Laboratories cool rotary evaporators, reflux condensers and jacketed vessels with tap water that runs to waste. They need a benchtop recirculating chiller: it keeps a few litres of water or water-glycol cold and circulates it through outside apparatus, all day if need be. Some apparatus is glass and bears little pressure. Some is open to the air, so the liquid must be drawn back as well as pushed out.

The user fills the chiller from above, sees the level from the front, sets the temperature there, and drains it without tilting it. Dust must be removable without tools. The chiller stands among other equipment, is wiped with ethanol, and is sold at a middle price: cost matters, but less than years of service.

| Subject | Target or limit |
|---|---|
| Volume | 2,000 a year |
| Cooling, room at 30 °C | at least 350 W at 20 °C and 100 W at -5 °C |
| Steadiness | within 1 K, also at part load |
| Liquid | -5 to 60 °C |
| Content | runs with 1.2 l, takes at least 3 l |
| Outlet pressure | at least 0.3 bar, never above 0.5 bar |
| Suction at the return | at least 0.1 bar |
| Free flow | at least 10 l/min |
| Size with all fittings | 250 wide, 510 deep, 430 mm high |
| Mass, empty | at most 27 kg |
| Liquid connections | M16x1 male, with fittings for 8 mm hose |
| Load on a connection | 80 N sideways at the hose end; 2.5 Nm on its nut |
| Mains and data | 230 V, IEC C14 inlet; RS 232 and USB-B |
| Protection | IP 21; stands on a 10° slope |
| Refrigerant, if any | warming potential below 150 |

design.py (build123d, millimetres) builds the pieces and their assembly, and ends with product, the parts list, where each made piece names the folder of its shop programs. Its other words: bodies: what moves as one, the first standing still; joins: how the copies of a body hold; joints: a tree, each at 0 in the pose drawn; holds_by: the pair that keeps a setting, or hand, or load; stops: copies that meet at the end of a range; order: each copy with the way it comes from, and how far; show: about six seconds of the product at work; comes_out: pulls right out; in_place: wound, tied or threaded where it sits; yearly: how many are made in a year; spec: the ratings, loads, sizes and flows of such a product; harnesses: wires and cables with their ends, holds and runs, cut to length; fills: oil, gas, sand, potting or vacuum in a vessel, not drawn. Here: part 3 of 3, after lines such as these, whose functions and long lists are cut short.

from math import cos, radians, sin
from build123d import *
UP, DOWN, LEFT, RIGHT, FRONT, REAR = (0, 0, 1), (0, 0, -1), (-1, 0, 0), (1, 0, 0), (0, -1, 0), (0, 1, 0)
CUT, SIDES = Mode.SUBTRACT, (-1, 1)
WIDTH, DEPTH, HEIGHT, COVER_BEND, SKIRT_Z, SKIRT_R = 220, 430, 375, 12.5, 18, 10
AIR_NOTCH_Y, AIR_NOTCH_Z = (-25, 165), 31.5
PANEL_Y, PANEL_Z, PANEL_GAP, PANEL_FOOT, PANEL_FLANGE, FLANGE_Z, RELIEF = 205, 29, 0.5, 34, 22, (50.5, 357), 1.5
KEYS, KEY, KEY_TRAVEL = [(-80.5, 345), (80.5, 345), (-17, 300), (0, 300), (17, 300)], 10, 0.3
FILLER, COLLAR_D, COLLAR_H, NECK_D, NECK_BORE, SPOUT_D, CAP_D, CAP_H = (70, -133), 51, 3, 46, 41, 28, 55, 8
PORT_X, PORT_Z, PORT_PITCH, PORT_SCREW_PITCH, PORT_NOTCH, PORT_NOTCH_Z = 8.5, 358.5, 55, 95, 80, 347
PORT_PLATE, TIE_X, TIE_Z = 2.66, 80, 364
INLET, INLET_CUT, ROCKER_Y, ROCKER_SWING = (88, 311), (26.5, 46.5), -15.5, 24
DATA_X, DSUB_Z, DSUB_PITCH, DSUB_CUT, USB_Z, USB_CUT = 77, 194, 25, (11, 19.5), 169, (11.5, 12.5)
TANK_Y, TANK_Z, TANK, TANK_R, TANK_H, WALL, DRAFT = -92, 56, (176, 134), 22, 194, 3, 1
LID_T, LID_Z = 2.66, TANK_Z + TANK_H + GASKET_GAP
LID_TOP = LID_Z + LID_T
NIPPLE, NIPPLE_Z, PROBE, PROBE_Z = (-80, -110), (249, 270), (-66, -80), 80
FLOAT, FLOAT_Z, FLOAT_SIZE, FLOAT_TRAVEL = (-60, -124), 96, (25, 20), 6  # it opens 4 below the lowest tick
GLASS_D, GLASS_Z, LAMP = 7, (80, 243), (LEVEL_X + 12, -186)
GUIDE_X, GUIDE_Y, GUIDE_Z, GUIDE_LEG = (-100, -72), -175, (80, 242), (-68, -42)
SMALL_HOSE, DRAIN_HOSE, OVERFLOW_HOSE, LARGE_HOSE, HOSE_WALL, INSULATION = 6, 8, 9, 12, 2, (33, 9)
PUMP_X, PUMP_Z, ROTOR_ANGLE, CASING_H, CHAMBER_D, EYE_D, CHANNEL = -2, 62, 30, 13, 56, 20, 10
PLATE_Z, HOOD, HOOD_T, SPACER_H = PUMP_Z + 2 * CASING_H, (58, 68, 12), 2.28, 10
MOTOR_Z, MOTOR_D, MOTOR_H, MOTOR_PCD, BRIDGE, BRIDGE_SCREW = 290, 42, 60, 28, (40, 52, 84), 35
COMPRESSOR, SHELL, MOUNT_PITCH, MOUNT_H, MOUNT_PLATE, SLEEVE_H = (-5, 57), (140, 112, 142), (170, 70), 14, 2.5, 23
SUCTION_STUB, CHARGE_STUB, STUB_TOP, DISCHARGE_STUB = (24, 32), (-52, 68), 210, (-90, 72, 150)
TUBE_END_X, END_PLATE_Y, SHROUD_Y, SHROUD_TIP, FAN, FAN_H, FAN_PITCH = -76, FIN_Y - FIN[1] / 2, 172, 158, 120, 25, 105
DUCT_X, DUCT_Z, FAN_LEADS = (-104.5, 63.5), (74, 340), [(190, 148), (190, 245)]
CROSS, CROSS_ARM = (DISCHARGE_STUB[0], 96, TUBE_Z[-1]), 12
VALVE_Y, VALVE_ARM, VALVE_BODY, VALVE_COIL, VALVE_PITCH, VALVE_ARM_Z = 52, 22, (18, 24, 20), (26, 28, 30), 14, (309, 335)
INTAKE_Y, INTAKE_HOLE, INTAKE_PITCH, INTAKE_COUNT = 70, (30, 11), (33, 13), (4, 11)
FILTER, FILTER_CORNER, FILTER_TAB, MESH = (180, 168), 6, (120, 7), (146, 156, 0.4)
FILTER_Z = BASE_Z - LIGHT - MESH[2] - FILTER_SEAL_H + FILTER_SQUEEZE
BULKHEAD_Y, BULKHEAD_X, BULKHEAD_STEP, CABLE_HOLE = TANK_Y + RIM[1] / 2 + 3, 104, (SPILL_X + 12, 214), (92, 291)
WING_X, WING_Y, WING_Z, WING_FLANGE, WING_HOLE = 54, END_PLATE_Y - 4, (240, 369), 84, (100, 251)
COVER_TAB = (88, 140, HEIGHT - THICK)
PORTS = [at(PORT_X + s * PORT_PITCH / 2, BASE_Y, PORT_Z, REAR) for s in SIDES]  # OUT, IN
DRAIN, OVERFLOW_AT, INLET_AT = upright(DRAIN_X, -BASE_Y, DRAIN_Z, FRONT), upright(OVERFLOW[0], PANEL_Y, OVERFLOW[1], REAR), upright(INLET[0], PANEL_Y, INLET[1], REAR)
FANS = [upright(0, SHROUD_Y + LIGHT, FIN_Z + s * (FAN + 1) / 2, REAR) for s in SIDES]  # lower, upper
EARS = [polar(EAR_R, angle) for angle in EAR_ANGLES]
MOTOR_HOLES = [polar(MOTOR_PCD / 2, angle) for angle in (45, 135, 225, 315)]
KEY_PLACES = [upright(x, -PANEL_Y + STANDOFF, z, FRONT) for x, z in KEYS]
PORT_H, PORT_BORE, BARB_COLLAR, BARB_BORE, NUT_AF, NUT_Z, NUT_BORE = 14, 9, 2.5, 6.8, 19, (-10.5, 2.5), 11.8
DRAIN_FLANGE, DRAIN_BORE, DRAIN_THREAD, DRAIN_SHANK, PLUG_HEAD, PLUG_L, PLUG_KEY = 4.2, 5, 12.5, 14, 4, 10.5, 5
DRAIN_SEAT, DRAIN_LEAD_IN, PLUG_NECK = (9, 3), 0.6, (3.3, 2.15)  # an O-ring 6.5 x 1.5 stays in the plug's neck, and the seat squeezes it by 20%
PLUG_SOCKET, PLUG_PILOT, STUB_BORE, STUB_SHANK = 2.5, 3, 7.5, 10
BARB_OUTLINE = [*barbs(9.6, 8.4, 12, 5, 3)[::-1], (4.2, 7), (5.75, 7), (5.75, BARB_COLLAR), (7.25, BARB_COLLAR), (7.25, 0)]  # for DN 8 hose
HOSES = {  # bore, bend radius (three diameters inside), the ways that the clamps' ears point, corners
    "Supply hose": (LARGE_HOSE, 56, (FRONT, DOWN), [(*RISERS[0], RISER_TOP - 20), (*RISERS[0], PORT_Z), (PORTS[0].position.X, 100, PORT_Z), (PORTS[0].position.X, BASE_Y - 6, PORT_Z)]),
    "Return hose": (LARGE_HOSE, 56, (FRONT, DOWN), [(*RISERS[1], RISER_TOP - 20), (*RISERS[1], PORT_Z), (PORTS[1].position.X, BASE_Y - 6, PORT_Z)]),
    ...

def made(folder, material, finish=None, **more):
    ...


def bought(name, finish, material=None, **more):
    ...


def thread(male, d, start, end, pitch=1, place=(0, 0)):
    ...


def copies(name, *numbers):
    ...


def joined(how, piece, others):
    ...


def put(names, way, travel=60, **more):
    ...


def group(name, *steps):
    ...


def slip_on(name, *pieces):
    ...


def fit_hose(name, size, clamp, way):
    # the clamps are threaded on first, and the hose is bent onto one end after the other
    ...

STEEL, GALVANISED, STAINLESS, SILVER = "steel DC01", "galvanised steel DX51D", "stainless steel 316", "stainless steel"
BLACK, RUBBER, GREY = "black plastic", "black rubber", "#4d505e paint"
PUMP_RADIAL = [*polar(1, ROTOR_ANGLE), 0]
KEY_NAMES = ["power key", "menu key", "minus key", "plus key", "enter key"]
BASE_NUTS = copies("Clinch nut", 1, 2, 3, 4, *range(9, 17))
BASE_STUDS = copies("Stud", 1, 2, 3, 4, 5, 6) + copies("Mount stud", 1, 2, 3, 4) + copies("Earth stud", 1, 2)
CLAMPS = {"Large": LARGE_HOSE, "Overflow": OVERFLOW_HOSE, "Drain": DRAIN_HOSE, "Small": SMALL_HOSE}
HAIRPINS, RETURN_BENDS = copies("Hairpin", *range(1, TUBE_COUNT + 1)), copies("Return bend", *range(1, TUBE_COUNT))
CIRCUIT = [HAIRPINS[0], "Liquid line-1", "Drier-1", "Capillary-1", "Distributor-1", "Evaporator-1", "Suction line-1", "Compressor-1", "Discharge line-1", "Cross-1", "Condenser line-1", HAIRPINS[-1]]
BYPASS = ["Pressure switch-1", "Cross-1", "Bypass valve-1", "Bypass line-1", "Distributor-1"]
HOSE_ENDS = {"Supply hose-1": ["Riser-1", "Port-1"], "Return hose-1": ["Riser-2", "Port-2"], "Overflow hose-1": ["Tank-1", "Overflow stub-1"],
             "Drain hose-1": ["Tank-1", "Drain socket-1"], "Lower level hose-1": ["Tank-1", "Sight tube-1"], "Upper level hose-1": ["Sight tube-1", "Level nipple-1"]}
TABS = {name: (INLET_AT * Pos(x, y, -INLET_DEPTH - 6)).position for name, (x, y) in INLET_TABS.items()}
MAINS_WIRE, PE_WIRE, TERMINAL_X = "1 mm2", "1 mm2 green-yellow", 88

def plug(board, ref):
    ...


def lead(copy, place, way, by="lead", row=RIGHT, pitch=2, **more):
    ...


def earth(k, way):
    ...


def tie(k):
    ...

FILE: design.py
def harness(name, after, start, run, end, wires, holds=None, cover=None):
    """Wires from pin to like pin, as (net, size and colour, amps)."""
    via = ["a", *run, "b"]
    return {"name": name, "after": after, "ends": {"a": start, "b": end}, "holds": holds or {}, "runs": [{"via": via, "cover": cover} if cover else via],
            "wires": [[net, f"a.{pin}", f"b.{pin}", size, amps] for pin, (net, size, amps) in enumerate(wires, 1)]}


SUPPLY = [("+24V", "AWG22 red", 1.1), ("GND", "AWG22 black", 1.3)]
SERIAL = [("TX", "AWG26 white", 0.01), ("RX", "AWG26 grey", 0.01)]
HARNESSES = [
    harness("Mains", "@rear", lead("Mains inlet-1", (TABS["L"] + TABS["N"]) / 2, FRONT, "spade 4.8", LEFT, 14), [75, [96, 125, 322]], plug("Power", "J1"),
            [("L", f"{MAINS_WIRE} brown", 1.5), ("N", f"{MAINS_WIRE} blue", 1.5)]),
    {"name": "Earth", "after": "@rear", "holds": tie(6),
     "ends": {"inlet": lead("Mains inlet-1", TABS["PE"], FRONT, "spade 4.8"), "base": earth(1, REAR), "panel": earth(3, FRONT),
              "cover": lead("Earth tab-1", (*COVER_TAB[:2], COVER_TAB[2] - 9), DOWN, "spade 6.3")},
     "runs": [["inlet", 165, [98, 146, 270], [99, 165, 215], "tie", 150, [96, 185, 60], "base"], ["inlet", 75, [102, 151, 276], "panel"],
              ["panel", 200, [103, 150, 225], [103, 128, 260], [103, 135, 325], "cover"]],
     "wires": [["PE", f"{a}.1", f"{b}.1", PE_WIRE, 0] for a, b in (("inlet", "base"), ("inlet", "panel"), ("panel", "cover"))]},
    harness("Compressor", "@rear", plug("Power", "J2"), [57, [97, 103, 275], "tie", 180, [96, 106, 190], [96, 106, 115]], lead("Compressor-1", (TERMINAL_X, COMPRESSOR[1] + 22, 98), REAR, pitch=3),
            [("L_COMP", f"{MAINS_WIRE} brown", 1.2), ("N", f"{MAINS_WIRE} blue", 1.2)], tie(1), "sleeve"),
    harness("Compressor earth", "@rear", lead("Compressor-1", (TERMINAL_X, COMPRESSOR[1] + 22, 85), REAR), [75, [98, 98, 70]], earth(2, FRONT), [("PE", PE_WIRE, 0)]),
    *[harness(name, "@rear", {**plug("Power", ref), "keyed": "the two fans' plugs may change places"}, [*way, "tie", 85, [76, 170, z], [DUCT_X[1] + 6, y, z]], lead(f"Fan-{k}", (FAN / 2, y, z), RIGHT, row=UP),
              [("+24V", "AWG24 red", 0.3), ("FAN_LOW", "AWG24 black", 0.3)], tie(k + 1))
      for k, name, ref, way, (y, z) in zip((1, 2), ("Lower fan", "Upper fan"), ("J4", "J7"), ([170, [74, 88, 205]], [110, [82, 70, 240]]), FAN_LEADS)],
    {"name": "Valve", "after": "@rear", "holds": tie(5),
     "ends": {"board": {**plug("Power", "J6"), "fitted_in_place": True}, "valve": lead("Bypass valve-1", (CROSS[0] + VALVE_COIL[0] / 2, VALVE_Y, CROSS[2] + 34), RIGHT, row=REAR),
              "switch": lead("Pressure switch-1", (CROSS[0] + 10, CROSS[1], CROSS[2] + 42), RIGHT, row=REAR)},
     "runs": [{"via": ["board", 225, [78, 85, 255], [WING_X, *WING_HOLE], [25, 109, 258], [-45, 109, 285], "tie"], "cover": "sleeve"},
              ["tie", 80, [-56, 75, 350], "valve"], ["tie", 55, [-62, 98, 352], "switch"]],
     "wires": [[net, f"board.{k}", end, f"AWG24 {colour}", amps] for k, (net, end, colour, amps) in enumerate(
         (("+24V", "valve.1", "red", 0.25), ("VALVE_LOW", "valve.2", "black", 0.25), ("+24V", "switch.1", "orange", 0.02), ("GUARD", "switch.2", "yellow", 0.02)), 1)]},
    harness("Interface", "@rear", plug("Power", "J5"), [140, [88, 50, 240], [78, 90, 218], "tie", 75, [88, 168, 212]], plug("Interface", "J1"),
            [("+5V", "AWG26 orange", 0.03), ("GND", "AWG26 black", 0.03), *SERIAL], tie(4), "braid"),
    harness("Link", "@front", {**plug("Power", "J3"), "fitted_in_place": True}, [230, [CABLE_HOLE[0], BULKHEAD_Y, CABLE_HOLE[1]], [98, -130, 300]], plug("Display", "J1"),
            [*SUPPLY, ("+5V", "AWG26 orange", 0.1), ("COMP", "AWG26 yellow", 0.01), ("FAN", "AWG26 violet", 0.01), ("HOT", "AWG26 brown", 0.01), *SERIAL], cover="braid"),
    harness("Pump", "@front", plug("Display", "J2"), [85], lead("Pump motor-1", (PUMP_X, TANK_Y - MOTOR_D / 2, MOTOR_Z + 45), FRONT), [*SUPPLY, ("PUMP", "AWG26 blue", 0.01)]),
    harness("Probe", "@front", plug("Display", "J3"), [150, [-60, -145, 323], [-67, -95, 305]], lead("Temperature probe-1", (*PROBE, LID_TOP + 8), UP),
            [("PROBE", "AWG26 white", 0.001), ("GND", "AWG26 red", 0.001)]),
    harness("Float", "@front", plug("Display", "J5"), [115, [-48, -145, 315]], lead("Float switch-1", (*FLOAT, LID_Z + 10), UP),
            [("LEVEL", "AWG26 yellow", 0.001), ("GND", "AWG26 black", 0.001)]),
    harness("Lamp", "@front", plug("Display", "J4"), [90, [-70, -166, 295]], lead("Level lamp-1", (*LAMP, GUIDE_Z[1] + 5), UP, "solder", pitch=2.5),
            [("LAMP", "AWG26 red", 0.02), ("GND", "AWG26 black", 0.02)])]


def act(name, joint, move, grip, place, by, curve, hold="Cover-1"):
    return {"act": name, "joint": joint, "from": move[0], "to": move[1], "grip": grip, "at": list(place), "hold": hold, "by": by, "curve": curve, "source": "worked"}


BARB_TIPS = [(place * Pos(Z=PORT_H + BARB_OUTLINE[0][1] - 1)).position for place in PORTS]  # OUT, IN
CAP_GRIP, CAP_FIT = (*FILLER, HEIGHT + COLLAR_H + CAP_H - 3), [["Fill cap-1", "Filler neck-1"]]
ACTS = [
    {"act": "lift", "mate": "bench", "grip": "Cover-1", "at": [WIDTH / 2, 0, AIR_NOTCH_Z], "by": ["weight"], "curve": [[0, 0], [2, 255], [100, 255]], "source": "worked"},
    act("fitting nut", "outlet nut", (2880, 0), "Union nut-1", (PORTS[0] * Pos(Z=PORT_H - 1)).position, [["Hose barb-1", "O-ring-1"]], [[2880, 10], [130, 15], [20, 250], [0, 600]]),
    {"act": "hose on barb", "mate": "hose 8", "grip": "Hose barb-1", "at": BARB_TIPS[0], "hold": "Cover-1", "by": ["hose stretched over three crests"],
     "curve": [[0, 0], [4, 25], [9, 38], [14, 50], [20, 55]], "source": "worked"},
    act("push cap off", "cap", (0, 25), "Fill cap-1", CAP_GRIP, CAP_FIT, [[0, 0], [0.5, 35], [5, 28], [8, 1], [25, 0.2]]),
    act("push cap on", "cap", (25, 0), "Fill cap-1", CAP_GRIP, CAP_FIT, [[25, 0], [8, 1], [5, 30], [0.5, 32], [0, 38]]),
    act("switch on", "mains", (0, ROCKER_SWING), "Mains rocker-1", (INLET[0] + 6, PANEL_Y + 5, INLET[1] + ROCKER_Y), ["the bought switch's toggle spring"], [[0, 0], [8, 5], [12, 0], [18, -2], [ROCKER_SWING, 4]]),
    act("key press", "power key", (0, KEY_TRAVEL), "Key plunger-1", (KEYS[0][0], -PANEL_Y, KEYS[0][1]), ["the bought switch's dome", "the film over it"],
        [[0, 0], [0.15, 4.5], [0.25, 3.5], [KEY_TRAVEL, 5]]),  # the finger lies on the film, whose pillow first sinks onto the plunger
    act("unscrew drain plug", "drain", (0, 2700), "Drain plug-1", (DRAIN * Pos(Z=DRAIN_FLANGE + 2)).position, [["Plug ring-1", "Drain socket-1"]], [[0, 500], [20, 60], [360, 45], [540, 5], [2700, 5]]),
    act("drawer", "filter", (0, 150), "Filter frame-1", (FILTER[0] / 2, INTAKE_Y, FILTER_Z - 5), [["Filter seal-1", "Base-1"]], [[0, 0], [1, 22], [75, 13], [150, 3]])]

product = {
    "name": "Benchtop recirculating chiller",
    "yearly": 2000,
    "pieces": {
        "Base": made("base", STEEL, GREY), "Cover": made("cover", STEEL, "#eceef3 paint"),
        "Front panel": made("front_panel", STEEL, "#4169dc paint"), "Rear panel": made("rear_panel", STEEL, GREY),
        "Bulkhead": made("bulkhead", GALVANISED, "zinc steel"), "Foot": made("foot", "rubber EPDM", RUBBER),
        "Keypad": made("keypad", "PC", "#4169e6 plastic", flexible=True), "Display window": made("display_window", "PC", "#15151a clear"),
        "Filter frame": made("filter_frame", "stainless steel 304"), "Filter seal": made("filter_seal", "foam", RUBBER), "Filter rail": made("filter_rail", STEEL, GREY),
        "Tank": made("tank", "PP", "#d8d8d0 plastic"), "Tank jacket": made("tank_jacket", "foam", RUBBER),
        "Tank lid": made("tank_lid", STAINLESS, threads=[thread(False, 4, LID_Z, LID_TOP, 0.7, (PUMP_X, TANK_Y + s * BRIDGE_SCREW)) for s in SIDES]),
        "Collar seal": made("collar_seal", "foam", RUBBER), "Lid gasket": made("lid_gasket", "foam", RUBBER), "Lid pad": made("lid_pad", "foam", RUBBER),
        "Filler neck": made("filler_neck", "PP", BLACK), "Fill cap": made("fill_cap", "TPE", BLACK),
        "Sight tube": made("sight_tube", "borosilicate glass 3.3", "clear"), "Level guide": made("level_guide", STEEL, "black paint"),
        "Level nipple": made("level_nipple", STAINLESS), "Hose barb": made("hose_barb", STAINLESS),
        "Port plate": made("port_plate", STAINLESS, threads=[thread(False, 4, 0, -PORT_PLATE, 0.7, (s * PORT_SCREW_PITCH / 2, 0)) for s in SIDES]),
        "Port": made("port", STAINLESS, threads=[thread(True, 16, 5, PORT_H)]),
        "Union nut": made("union_nut", "stainless steel 303", threads=[thread(False, 16, NUT_Z[0], -2)]),
        "Drain socket": made("drain_socket", STAINLESS, threads=[thread(False, 8, DRAIN_FLANGE - DRAIN_SEAT[1], DRAIN_FLANGE - DRAIN_THREAD), thread(True, 12, -2, -DRAIN_SHANK)]),
        "Drain plug": made("drain_plug", STAINLESS, threads=[thread(True, 8, -PLUG_NECK[1], -PLUG_L)]),
        "Overflow stub": made("overflow_stub", STAINLESS, threads=[thread(True, 12, -2, -STUB_SHANK)]),
        "Pump hood": made("pump_hood", STAINLESS, threads=[thread(False, 3, 0, HOOD_T, 0.5, place) for place in EARS]),
        "Pump plate": made("pump_plate", STAINLESS), "Riser": made("riser", STAINLESS), "Pump casing": made("pump_casing", "PPS-GF40", BLACK),
        "Pressure impeller": made("pressure_impeller", "PPS-GF40", BLACK), "Suction impeller": made("suction_impeller", "PPS-GF40", BLACK),
        "Pump bush": made("pump_bush", "PEEK", "#b9a98c plastic"), "Pump shaft": made("pump_shaft", STAINLESS),
        "Coupling": made("coupling", "stainless steel 303"), "Motor bridge": made("motor_bridge", "stainless steel 304"),
        "Fin stack": made("fin_stack", "aluminium 1050-H14", "aluminium"), "Hairpin": made("hairpin", "copper"), "Return bend": made("return_bend", "copper"),
        "Left end plate": made("left_end_plate", GALVANISED, "zinc steel"), "Right end plate": made("right_end_plate", GALVANISED, "zinc steel"),
        "Fan shroud": made("fan_shroud", STEEL, "black paint"), "Evaporator": made("evaporator", STAINLESS), "Distributor": made("distributor", "brass C360", "brass"),
        "Exhaust duct": made("exhaust_duct", GALVANISED, "zinc steel"), "Condenser line": made("condenser_line", "copper"), "Bypass line": made("bypass_line", "copper"),
        "Discharge line": made("discharge_line", "copper"), "Liquid line": made("liquid_line", "copper"), "Suction line": made("suction_line", "copper"),
        "Capillary": made("capillary", "copper", flexible=True),  # soft rather than springy: eased into its sockets by hand
        "Charging tube": made("charging_tube", "copper"),  # goes in open, and is pinched and brazed shut after charging
        "Display board": made("display_board", "FR4", BLACK), "Power board": made("power_board", "FR4", "green plastic"),
        "Interface board": made("interface_board", "FR4", "green plastic"),
        "Compressor": bought("hermetic compressor R290 230 V 200 W with starter and thermal protector", "black paint", "steel", grams=7500),
        "Bypass valve": bought("solenoid valve for R290, normally closed, orifice 1.2, 24 V 6 W, 42 bar", BLACK, "brass", grams=130,
                               threads=[thread(False, 3, -VALVE_BODY[2] / 2, 7 - VALVE_BODY[2] / 2, 0.5, (0, s * VALVE_PITCH / 2)) for s in SIDES]),
        "Pressure switch": bought("high-pressure switch for R290, normally closed, opens at 21 bar, solder tail 6", BLACK, "brass", grams=45), "Cross": bought("copper cross 6", "copper", "copper"),
        "Drier": bought("filter drier 16 x 60", "copper", "copper", grams=30),
        **dict.fromkeys(["Fan", "Fan rotor"], bought("axial fan 120 x 25 24 V 7 W", BLACK, "PBT-GF30", grams=100)),
        "Pump motor": bought("brushless motor 42 x 60 24 V 25 W 3200 rpm with driver", "black paint", "steel", grams=380,
                             threads=[thread(False, 3, 0, 7, 0.5, place) for place in MOTOR_HOLES]),
        "Motor shaft": bought("brushless motor 42 x 60 24 V 25 W 3200 rpm with driver", SILVER, "stainless steel 420", grams=70),
        "Temperature probe": bought("PT1000 temperature sensor 4 x 170, M8x1", SILVER, STAINLESS, grams=25, threads=[thread(True, 8, 0, -9)]),
        "Float switch": bought("reed float switch 8 x 165, M8x1", SILVER, STAINLESS, grams=30, threads=[thread(True, 8, 0, 10)]),
        "Float": bought("reed float switch 8 x 165, M8x1", SILVER, STAINLESS, grams=5),
        "Mains inlet": bought("C14 mains inlet 250 V 10 A with two fuses T10 A and two-pole rocker switch", BLACK, "PA6 V0", grams=35),
        "Mains rocker": bought("C14 mains inlet 250 V 10 A with two fuses T10 A and two-pole rocker switch", BLACK, "PA6 V0", grams=2),
        **dict.fromkeys(["Key switch", "Key plunger"], bought("tact switch 6 x 6 x 10, 2.5 N", BLACK, grams=0.2)),
        "Serial socket": bought("D-sub 9 socket, angled", BLACK, grams=8, threads=[thread(False, 2.85, 0, -7, 0.635, (0, s * DSUB_PITCH / 2)) for s in SIDES]),
        "USB socket": bought("USB-B socket, angled", "nickel", grams=4),
        "Dust plug": bought("USB-B dust plug", "dark grey plastic", "silicone"), "Level lamp": bought("LED 5", "clear"),
        "Jack screw": bought("D-sub jack screw 4-40 x 6", "nickel", "brass", threads=[thread(True, 2.85, 0, -6, 0.635)]),
        "Earth tab": bought("weld tab 6.3 x 0.8, angled", "nickel", STEEL),
        "Tie mount": bought("self-adhesive cable tie mount 12.5", "white plastic", "PA6"),
        "Cord clip": bought("nylon P-clip 6.5", BLACK, "PA6"), "Push rivet": bought("nylon push rivet 4.5", BLACK, "PA6"),
        "Filter mesh": bought("woven stainless filter mesh 146 x 156, 60% open", SILVER, "stainless steel 304", grams=16),
        **{name: bought(f"silicone hose {bore} x {HOSE_WALL}", "#e4e4dc plastic", "silicone", flexible=True) for name, (bore, *_) in HOSES.items()},
        **{f"{size} hose clamp": bought(f"ear clamp {bore + 2 * HOSE_WALL}", SILVER, "stainless steel 304", flexible=True) for size, bore in CLAMPS.items()},
        **dict.fromkeys(["Supply sleeve", "Return sleeve"], bought("closed-cell foam tube 15 x 9", RUBBER, "foam")),
        "Circlip": bought("DIN 471 circlip 20 x 1.2", SILVER, STAINLESS), "Impeller pin": bought("ISO 8740 grooved pin 2 x 10", SILVER, STAINLESS),
        "Capillary pad": bought("self-adhesive butyl damping pad 20 x 20 x 7", RUBBER, "rubber"),
        **dict.fromkeys(["Suction wrap", "Distributor wrap"], bought("foam insulating tape 4 thick", RUBBER, "foam")),  # two layers
        "O-ring": bought("ORING 10x1.5", RUBBER, "rubber EPDM"), "Plug ring": bought("ORING 6.5x1.5", RUBBER, "rubber EPDM"),
        "Hood spacer": bought("spacer sleeve 6 x 3.2 x 10", SILVER, STAINLESS), **dict.fromkeys(["Cable grommet", "Fan grommet"], bought("grommet 9 x 12", RUBBER, "rubber EPDM")),
        "Mount grommet": bought("compressor grommet 16", RUBBER, "rubber NR"), "Mount sleeve": bought("spacer sleeve 9 x 6.4 x 23", "zinc steel", "steel"),
        "Mount washer": bought("ISO7093 M6 wide washer", "zinc steel", "steel"), "Earth washer": bought("DIN 6798 A serrated toothed washer M4", "zinc steel", "spring steel"),
        "Fitting washer": bought("DIN 6798 A serrated toothed washer M12", SILVER, "stainless steel 304"),
        **{name: bought(size, "zinc steel") for name, size in {
            "Clinch nut": "CLINCH M4", "Standoff": "STANDOFF M3x10", "Earth stud": "STUD M4x10", "Earth nut": "ISO4032 M4", "Mount stud": "STUD M6x35",
            "Mount nut": "ISO7040 M6", "Foot screw": "ISO7045 M4x16", "Foot washer": "ISO7089 M4", "Board screw": "ISO7045 M3x6", "Fan screw": "TAPPING 4.8x16",
            "Sheet screw": "TAPPING 3.5x9.5", "Valve screw": "ISO7045 M3x6"}.items()},
        **{name: bought(size, SILVER, STAINLESS) for name, size in {
            "Cover screw": "ISO7380 M4x8", "Panel screw": "ISO7380 M4x8", "Stud": "STUD M4x10", "Nut": "ISO10511 M4", "Tank screw": "TAPPING 4.8x16",
            "Lid screw": "TAPPING 4.2x13", "Bridge screw": "ISO7380 M4x8", "Wing screw": "ISO7380 M4x6", "Casing screw": "ISO4762 M3x40", "Motor screw": "ISO7045 M3x6",
            "Set screw": "ISO4026 M4x4", "Probe nut": "ISO4035 M8x1", "Fitting nut": "ISO4035 M12x1"}.items()},
    },
    "bodies": {
        "frame": ["Base-1"],  # also takes the compressor, which sways on its grommets, and the barbs, which are free once their nuts are off
        "pump rotor": ["Motor shaft-1", "Coupling-1", "Pump shaft-1", "Pressure impeller-1", "Suction impeller-1", *copies("Set screw", 1, 2), *copies("Impeller pin", 1, 2)],
        "lower fan": ["Fan rotor-1"], "upper fan": ["Fan rotor-2"], "float": ["Float-1"], "cap": ["Fill cap-1"], "plug": ["Drain plug-1", "Plug ring-1"], "rocker": ["Mains rocker-1"],
        "outlet nut": ["Union nut-1"], "inlet nut": ["Union nut-2"], "filter": ["Filter frame-1", "Filter mesh-1", "Filter seal-1"],
        **{name: [f"Key plunger-{k}"] for k, name in enumerate(KEY_NAMES, 1)}},

    "joins": [
        *joined("press", "Base-1", BASE_NUTS + BASE_STUDS + ["Stud-7"]),  # nuts, studs and standoffs clinch: the sheet flows into a groove under their heads
        *joined("press", "Bulkhead-1", copies("Standoff", 5, 6, 7, 8) + ["Clinch nut-19"]),
        *joined("press", "Front panel-1", copies("Clinch nut", 5, 6) + copies("Standoff", 1, 2, 3, 4)), *joined("press", "Rear panel-1", copies("Clinch nut", 7, 8) + ["Earth stud-3"]),
        ["Clinch nut-17", "Left end plate-1", "press"], ["Clinch nut-18", "Right end plate-1", "press"],
        ["Pump bush-1", "Pump casing-2", "press"], ["Circlip-1", "Pump bush-1", "snap"],
        *joined("press", "Pump shaft-1", copies("Impeller pin", 1, 2)),
        *joined("glue", "Coupling-1", copies("Set screw", 1, 2)), *joined("glue", "Pump motor-1", copies("Motor screw", 1, 2, 3, 4)),  # thread locker
        *joined("glue", "Pump hood-1", copies("Casing screw", 1, 2, 3, 4)),  # thread locker
        *joined("weld", "Tank lid-1", ["Riser-1", "Riser-2", "Level nipple-1"]),  # TIG, in a jig that lines the pump plate's eye up with the lid
        *joined("weld", "Pump plate-1", ["Riser-1", "Riser-2"]), *joined("weld", "Port plate-1", ["Port-1", "Port-2"]),
        ["Earth tab-1", "Cover-1", "weld"], *joined("weld", "Base-1", copies("Filter rail", 1, 2)),  # spot welded
        *[[hairpin, piece, "crimp"] for hairpin in HAIRPINS for piece in ("Fin stack-1", "Left end plate-1", "Right end plate-1")],  # the tubes are expanded from inside
        *[[bend, HAIRPINS[k + e], "solder"] for k, bend in enumerate(RETURN_BENDS) for e in (0, 1)],  # torch brazed
        *[[a, b, "solder"] for chain in (CIRCUIT, BYPASS, ["Charging tube-1", "Compressor-1"]) for a, b in zip(chain, chain[1:])],  # torch brazed
        *joined("glue", "Keypad-1", ["Front panel-1", "Display window-1"]), *joined("glue", "Filter mesh-1", ["Filter frame-1", "Filter seal-1"]),
        ["Tie mount-1", "Bulkhead-1", "glue"], *joined("glue", "Right end plate-1", copies("Tie mount", 2, 3, 4)), ["Tie mount-5", "Left end plate-1", "glue"],
        ["Tie mount-6", "Rear panel-1", "glue"], ["Collar seal-1", "Cover-1", "glue"], ["Distributor wrap-1", "Distributor-1", "glue"], *joined("glue", "Tank lid-1", ["Lid pad-1", "Lid gasket-1"]),
        ["Level lamp-1", "Level guide-1", "glue"], ["Suction wrap-1", "Suction line-1", "glue"],
        ["Supply sleeve-1", "Supply hose-1", "press"], ["Return sleeve-1", "Return hose-1", "press"], *joined("glue", "Capillary pad-1", ["Bulkhead-1", "Capillary-1"]),
        ["Filler neck-1", "Cover-1", "snap"], ["Mains inlet-1", "Rear panel-1", "snap"],
        *joined("snap", "Rear panel-1", copies("Push rivet", 1, 2)), *[[f"Push rivet-{k}", f"Cord clip-{k}", "press"] for k in (1, 2)],  # the rivet's head clamps the clip
        ["Dust plug-1", "USB socket-1", "press"], *joined("solder", "Interface board-1", ["Serial socket-1", "USB socket-1"]),
        *joined("solder", "Display board-1", copies("Key switch", 1, 2, 3, 4, 5)),
        *[[hose_copy, end, "press"] for hose_copy, ends in HOSE_ENDS.items() for end in ends],  # stretched on by hand, and held by the clamps
        *[[f"{size} hose clamp-{2 * k + e}", f"{name}-1", "crimp"] for size, bore in CLAMPS.items()
          for k, name in enumerate(name for name in HOSES if HOSES[name][0] == bore) for e in (1, 2)]],
    "joints": [
        {"name": "pump", "type": "hinge", "on": "frame", "moves": "pump rotor", "at": [PUMP_X, TANK_Y, MOTOR_Z], "axis": UP},
        *[{"name": name, "type": "hinge", "on": "frame", "moves": name, "at": place.position, "axis": FRONT} for name, place in zip(("lower fan", "upper fan"), FANS)],
        {"name": "float", "type": "slide", "on": "frame", "moves": "float", "at": [*FLOAT, FLOAT_Z], "axis": DOWN, "range": [0, FLOAT_TRAVEL], "holds_by": "load"},
        {"name": "cap", "type": "slide", "on": "frame", "moves": "cap", "at": [*FILLER, HEIGHT], "axis": UP, "range": [0, 25], "comes_out": True, "holds_by": ["Fill cap-1", "Filler neck-1"]},
        {"name": "drain", "type": "screw", "on": "frame", "moves": "plug", "at": DRAIN.position, "axis": FRONT, "pitch": 1, "range": [0, 2700], "comes_out": True},
        *[{"name": name, "type": "screw", "on": "frame", "moves": name, "at": place.position, "axis": REAR, "pitch": 1, "range": [0, 2880], "comes_out": True}
          for name, place in zip(("outlet nut", "inlet nut"), PORTS)],
        {"name": "filter", "type": "slide", "on": "frame", "moves": "filter", "at": [0, INTAKE_Y, FILTER_Z], "axis": RIGHT, "range": [0, 150], "comes_out": True, "holds_by": ["Filter seal-1", "Base-1"]},
        {"name": "mains", "type": "hinge", "on": "frame", "moves": "rocker", "at": [INLET[0], PANEL_Y, INLET[1] + ROCKER_Y], "axis": DOWN, "range": [0, ROCKER_SWING], "holds_by": ["Mains rocker-1", "Mains inlet-1"]},
        *[{"name": name, "type": "slide", "on": "frame", "moves": name, "at": place.position, "axis": REAR, "range": [0, KEY_TRAVEL]} for name, place in zip(KEY_NAMES, KEY_PLACES)]],
    "stops": [{"joint": "cap", "at": 0, "between": ["Fill cap-1", "Filler neck-1"]}, {"joint": "filter", "at": 0, "between": ["Filter frame-1", "Stud-7"]},
              {"joint": "drain", "at": 0, "between": ["Drain plug-1", "Drain socket-1"]}],
    "order": [
        put("Base-1", UP), put(copies("Clinch nut", 1, 3), RIGHT, 10), put(copies("Clinch nut", 2, 4), LEFT, 10),
        put(BASE_NUTS[4:] + ["Stud-7"], UP), put(BASE_STUDS, DOWN), put(copies("Filter rail", 1, 2), DOWN), put(copies("Earth washer", 1, 2), UP),
        group("bulkhead", put("Bulkhead-1", UP), put(copies("Standoff", 5, 6, 7, 8), LEFT), put(["Clinch nut-19", "Tie mount-1"], FRONT, 20),
              put("Cable grommet-1", REAR), put("Cable grommet-2", LEFT)),
        put("@bulkhead", UP), put(copies("Nut", 1, 2), UP, 15),
        group("tank", put("Tank-1", UP), put("Tank jacket-1", DOWN, 220), put(["Drain hose-1", "Lower level hose-1"], FRONT),
              slip_on("Drain hose", "Drain hose clamp-1"), slip_on("Lower level hose", "Small hose clamp-1")),  # crimped on the bench, from below
        put("@tank", UP, 350), put(copies("Tank screw", 1, 2, 3, 4), DOWN),
        slip_on("Drain hose", "Drain hose clamp-2"), put("Fitting washer-1", UP), put("Fitting nut-1", UP), put("Drain socket-1", FRONT),
        group("compressor", put("Compressor-1", UP), put(copies("Mount grommet", 1, 2, 3, 4), DOWN), put(copies("Mount sleeve", 1, 2, 3, 4), DOWN)),
        {"put": ["@compressor"], "path": [[0, 0, 40], [0, 250, 0]]},
        *[{"put": copies(name, k, k + 2), "path": [[0, 0, 15], [s * 60, 0, 0]]} for name in ("Mount washer", "Mount nut") for k, s in enumerate(SIDES, 1)],
        # both halves of the circuit are brazed on the bench; the last five joints lie behind the bulkhead, away from foam and plastic
        group("low side", put("Evaporator-1", UP), put(["Distributor-1", "Suction line-1"], REAR), put("Bypass line-1", LEFT), put("Capillary-1", REAR)),
        put("@low side", UP, 320), put("Charging tube-1", UP, 180),
        group("condenser", put("Fin stack-1", UP), put("Left end plate-1", LEFT), put("Right end plate-1", RIGHT), put(copies("Clinch nut", 17, 18), FRONT, 10),
              put(HAIRPINS, RIGHT, 170), put(RETURN_BENDS + ["Liquid line-1", "Condenser line-1"], LEFT), put("Drier-1", FRONT),
              {"put": ["Cross-1"], "path": [[0, -10, 0], [-60, 0, 0]]}, put("Bypass valve-1", FRONT), put(copies("Valve screw", 1, 2), DOWN), put("Pressure switch-1", UP), put("Discharge line-1", DOWN, 10)),
        {"put": ["@condenser"], "path": [[0, 24, 0], [0, 0, 5], [-14, 0, 0], [0, 0, 350]]}, put("Wing screw-1", REAR, 100),
        *[{"put": [f"Nut-{k}"], "path": [[0, 0, 20], [s * 60, 0, 0]]} for k, s in enumerate(SIDES, 3)],
        put("Capillary pad-1", LEFT), put(copies("Tie mount", 2, 3, 4), RIGHT), put("Tie mount-5", UP, 70), *[{"put": [name], "in_place": "wound"} for name in ("Suction wrap-1", "Distributor wrap-1")],
        group("fans", put("Fan shroud-1", UP), put("Exhaust duct-1", REAR), put(copies("Fan grommet", 1, 2), RIGHT),
              *[put([f"Fan-{k}", f"Fan rotor-{k}"], REAR) for k in (1, 2)], put(copies("Fan screw", *range(1, 9)), FRONT)),
        put("@fans", REAR), put(copies("Sheet screw", 1, 2), LEFT), put(copies("Sheet screw", 3, 4), RIGHT),
        put("Power board-1", RIGHT), put(copies("Board screw", 5, 6, 7, 8), RIGHT),
        group("motor", put(["Pump motor-1", "Motor shaft-1"], UP), put("Motor bridge-1", DOWN), put(copies("Motor screw", 1, 2, 3, 4), DOWN)),
        group("lid", put("Tank lid-1", UP), put(["Riser-1", "Riser-2", "Level nipple-1"], UP, 200), put("Pump plate-1", DOWN),
              {"put": ["Suction impeller-1"], "path": [[0, 0, 60], [0, -150, 0]]}, put(copies("Hood spacer", 1, 2), REAR), put(copies("Hood spacer", 3, 4), FRONT), put("Pump hood-1", FRONT, 130),
              put("Pump shaft-1", DOWN, 220), put("Impeller pin-2", PUMP_RADIAL, 14),
              group("upper casing", put("Pump casing-2", UP), put("Pump bush-1", DOWN), put("Circlip-1", UP)), put("@upper casing", DOWN),
              put("Pressure impeller-1", DOWN), put("Impeller pin-1", PUMP_RADIAL, 14), put("Pump casing-1", DOWN), put(copies("Casing screw", 1, 2, 3, 4), DOWN),
              put("Temperature probe-1", UP, 200), put("Probe nut-1", DOWN, 180), put(["Float switch-1", "Float-1"], DOWN), put("Probe nut-2", UP), put("Lid pad-1", UP), put("Lid gasket-1", DOWN, 220),
              put("Coupling-1", UP), put("Set screw-1", PUMP_RADIAL, 10), put("@motor", UP), put(copies("Bridge screw", 1, 2), UP, 15), put("Set screw-2", PUMP_RADIAL, 10)),
        put("@lid", UP, 320), put(copies("Lid screw", 1, 2, 3, 4), UP),
        put("Level guide-1", UP, 220), put(copies("Nut", 5, 6), UP, 15), put("Level lamp-1", UP), put("Sight tube-1", UP, 220),
        slip_on("Lower level hose", "Small hose clamp-2"), *fit_hose("Upper level hose", "Small", 3, UP),
        group("interface", put("Interface board-1", UP), put(["Serial socket-1", "USB socket-1"], RIGHT)),
        group("rear", put("Rear panel-1", UP), put("Clinch nut-7", RIGHT, 10), put("Clinch nut-8", LEFT, 10), put("Earth stud-3", RIGHT), put("Earth washer-3", LEFT, 12),
              put(["Mains inlet-1", "Mains rocker-1"], REAR), put("Tie mount-6", FRONT),
              put("Overflow stub-1", REAR), put("Fitting washer-2", FRONT), put("Fitting nut-2", FRONT), put("@interface", FRONT), put(["Jack screw-1", "Jack screw-2", "Dust plug-1"], REAR),
              put(copies("Cord clip", 1, 2), REAR), put(copies("Push rivet", 1, 2), REAR)),
        put("@rear", REAR), put(copies("Panel screw", 3, 4), DOWN), put(copies("Panel screw", 7, 8), REAR),
        group("ports", put("Port plate-1", UP), put(["Port-1", "Port-2"], REAR)),
        put("@ports", UP), put(copies("Panel screw", 5, 6), REAR),
        *fit_hose("Overflow hose", "Overflow", 1, RIGHT), *fit_hose("Supply hose", "Large", 1, UP), *fit_hose("Return hose", "Large", 3, UP),
        slip_on("Supply hose", "Supply sleeve-1"), slip_on("Return hose", "Return sleeve-1"),  # pushed back while the clamps are crimped
        group("display", put("Display board-1", UP), *[put([f"Key switch-{k}", f"Key plunger-{k}"], FRONT) for k in range(1, 6)]),
        group("front", put("Front panel-1", UP), put("Clinch nut-5", RIGHT, 10), put("Clinch nut-6", LEFT, 10), put(copies("Standoff", 1, 2, 3, 4), FRONT),
              put("Keypad-1", FRONT), put("Display window-1", REAR), put("@display", REAR), put(copies("Board screw", 1, 2, 3, 4), REAR)),
        put("@front", FRONT), put(copies("Earth washer", 4, 5), DOWN), put(copies("Panel screw", 1, 2), DOWN),  # the washers' teeth earth the front panel
        group("plug", put("Drain plug-1", UP), put("Plug ring-1", REAR)), put("@plug", FRONT),
        *[put(copies(name, 1, 2, 3, 4), DOWN) for name in ("Foot", "Foot washer", "Foot screw")], put(copies("Earth nut", 1, 2), UP, 12),
        {"put": ["Earth nut-3"], "path": [[-12, 0, 0], [0, -24, 0], [60, 0, 0]]},
        group("cover", put("Cover-1", UP), put("Earth tab-1", DOWN), put("Collar seal-1", UP)), put("@cover", UP, 380), put(copies("Cover screw", 1, 3, 5, 7), LEFT), put(copies("Cover screw", 2, 4, 6, 8), RIGHT),
        put("Filler neck-1", UP, 140), put("Fill cap-1", UP), *[put(copies(name, 1, 2), REAR) for name in ("O-ring", "Hose barb", "Union nut")],
        group("filter", put("Filter frame-1", UP), put("Filter mesh-1", UP), put("Filter seal-1", UP)), put("@filter", RIGHT, 220)],
    "harnesses": HARNESSES,
    "fills": [{"in": "Tank-1", "of": "water", "litres": 3.5}],  # the sealed circuit also holds 70 g of R290
    "spec": {
        "size": [225, None, 385], "grams": 24500, "volts": 230, "watts": 250, "ip": 21, "bar": 0.35, "meets": ["water", "glycol", "ethanol"],
        "range_c": [-10, 70],  # it only cools; liquid above room temperature is heated outside
        "mates": [["Port-1", "M16x1"]],
        "wetted": [f"{name}-1" for name in ("Tank", "Tank lid", "Lid gasket", "Evaporator", "Pump casing", "Pump plate", "Pump hood", "Hood spacer", "Float switch", "Float",
                                            "Pressure impeller", "Suction impeller", "Pump bush", "Pump shaft", "Impeller pin", "Circlip", "Casing screw", "Riser",
                                            "Temperature probe", "Port", "Hose barb", "O-ring", "Plug ring", "Drain socket", "Drain plug", "Overflow stub", "Sight tube", "Filler neck", *HOSES)],
        "flows": [{"of": "water", "bar": 0.35, "in": [PUMP_X + 8, TANK_Y, PUMP_Z + 1], "out": BARB_TIPS[0], "bore": 6.5},
                  {"of": "water", "bar": 0.35, "in": BARB_TIPS[1], "out": [PUMP_X + 8, TANK_Y, PLATE_Z], "bore": 6.5},
                  {"of": "propane", "bar": 21, "in": Vector(DISCHARGE_STUB) - (0, 12, 0), "out": [*SUCTION_STUB, STUB_TOP - 12], "bore": 0.9}],
        "loads": [{"joint": "outlet nut", "newton_metres": 3}, {"in": "Evaporator-1", "bar": 21}, {"in": HAIRPINS[-1], "bar": 21},
                  {"on": "Hose barb-1", "newtons": 100, "way": DOWN, "at": BARB_TIPS[0]}],
        "acts": ACTS},
    "show": [{"move": {"cap": 25}, "seconds": 0.8}, {"move": {"cap": 0}, "seconds": 0.7}, {"move": {"mains": ROCKER_SWING}, "seconds": 0.4},
             {"move": {"power key": KEY_TRAVEL}, "seconds": 0.3}, {"move": {"power key": 0}, "light": True, "seconds": 0.5},
             {"move": {"pump": 2880, "lower fan": 2160, "upper fan": 2160}, "seconds": 3.5, "steady": True}],
}
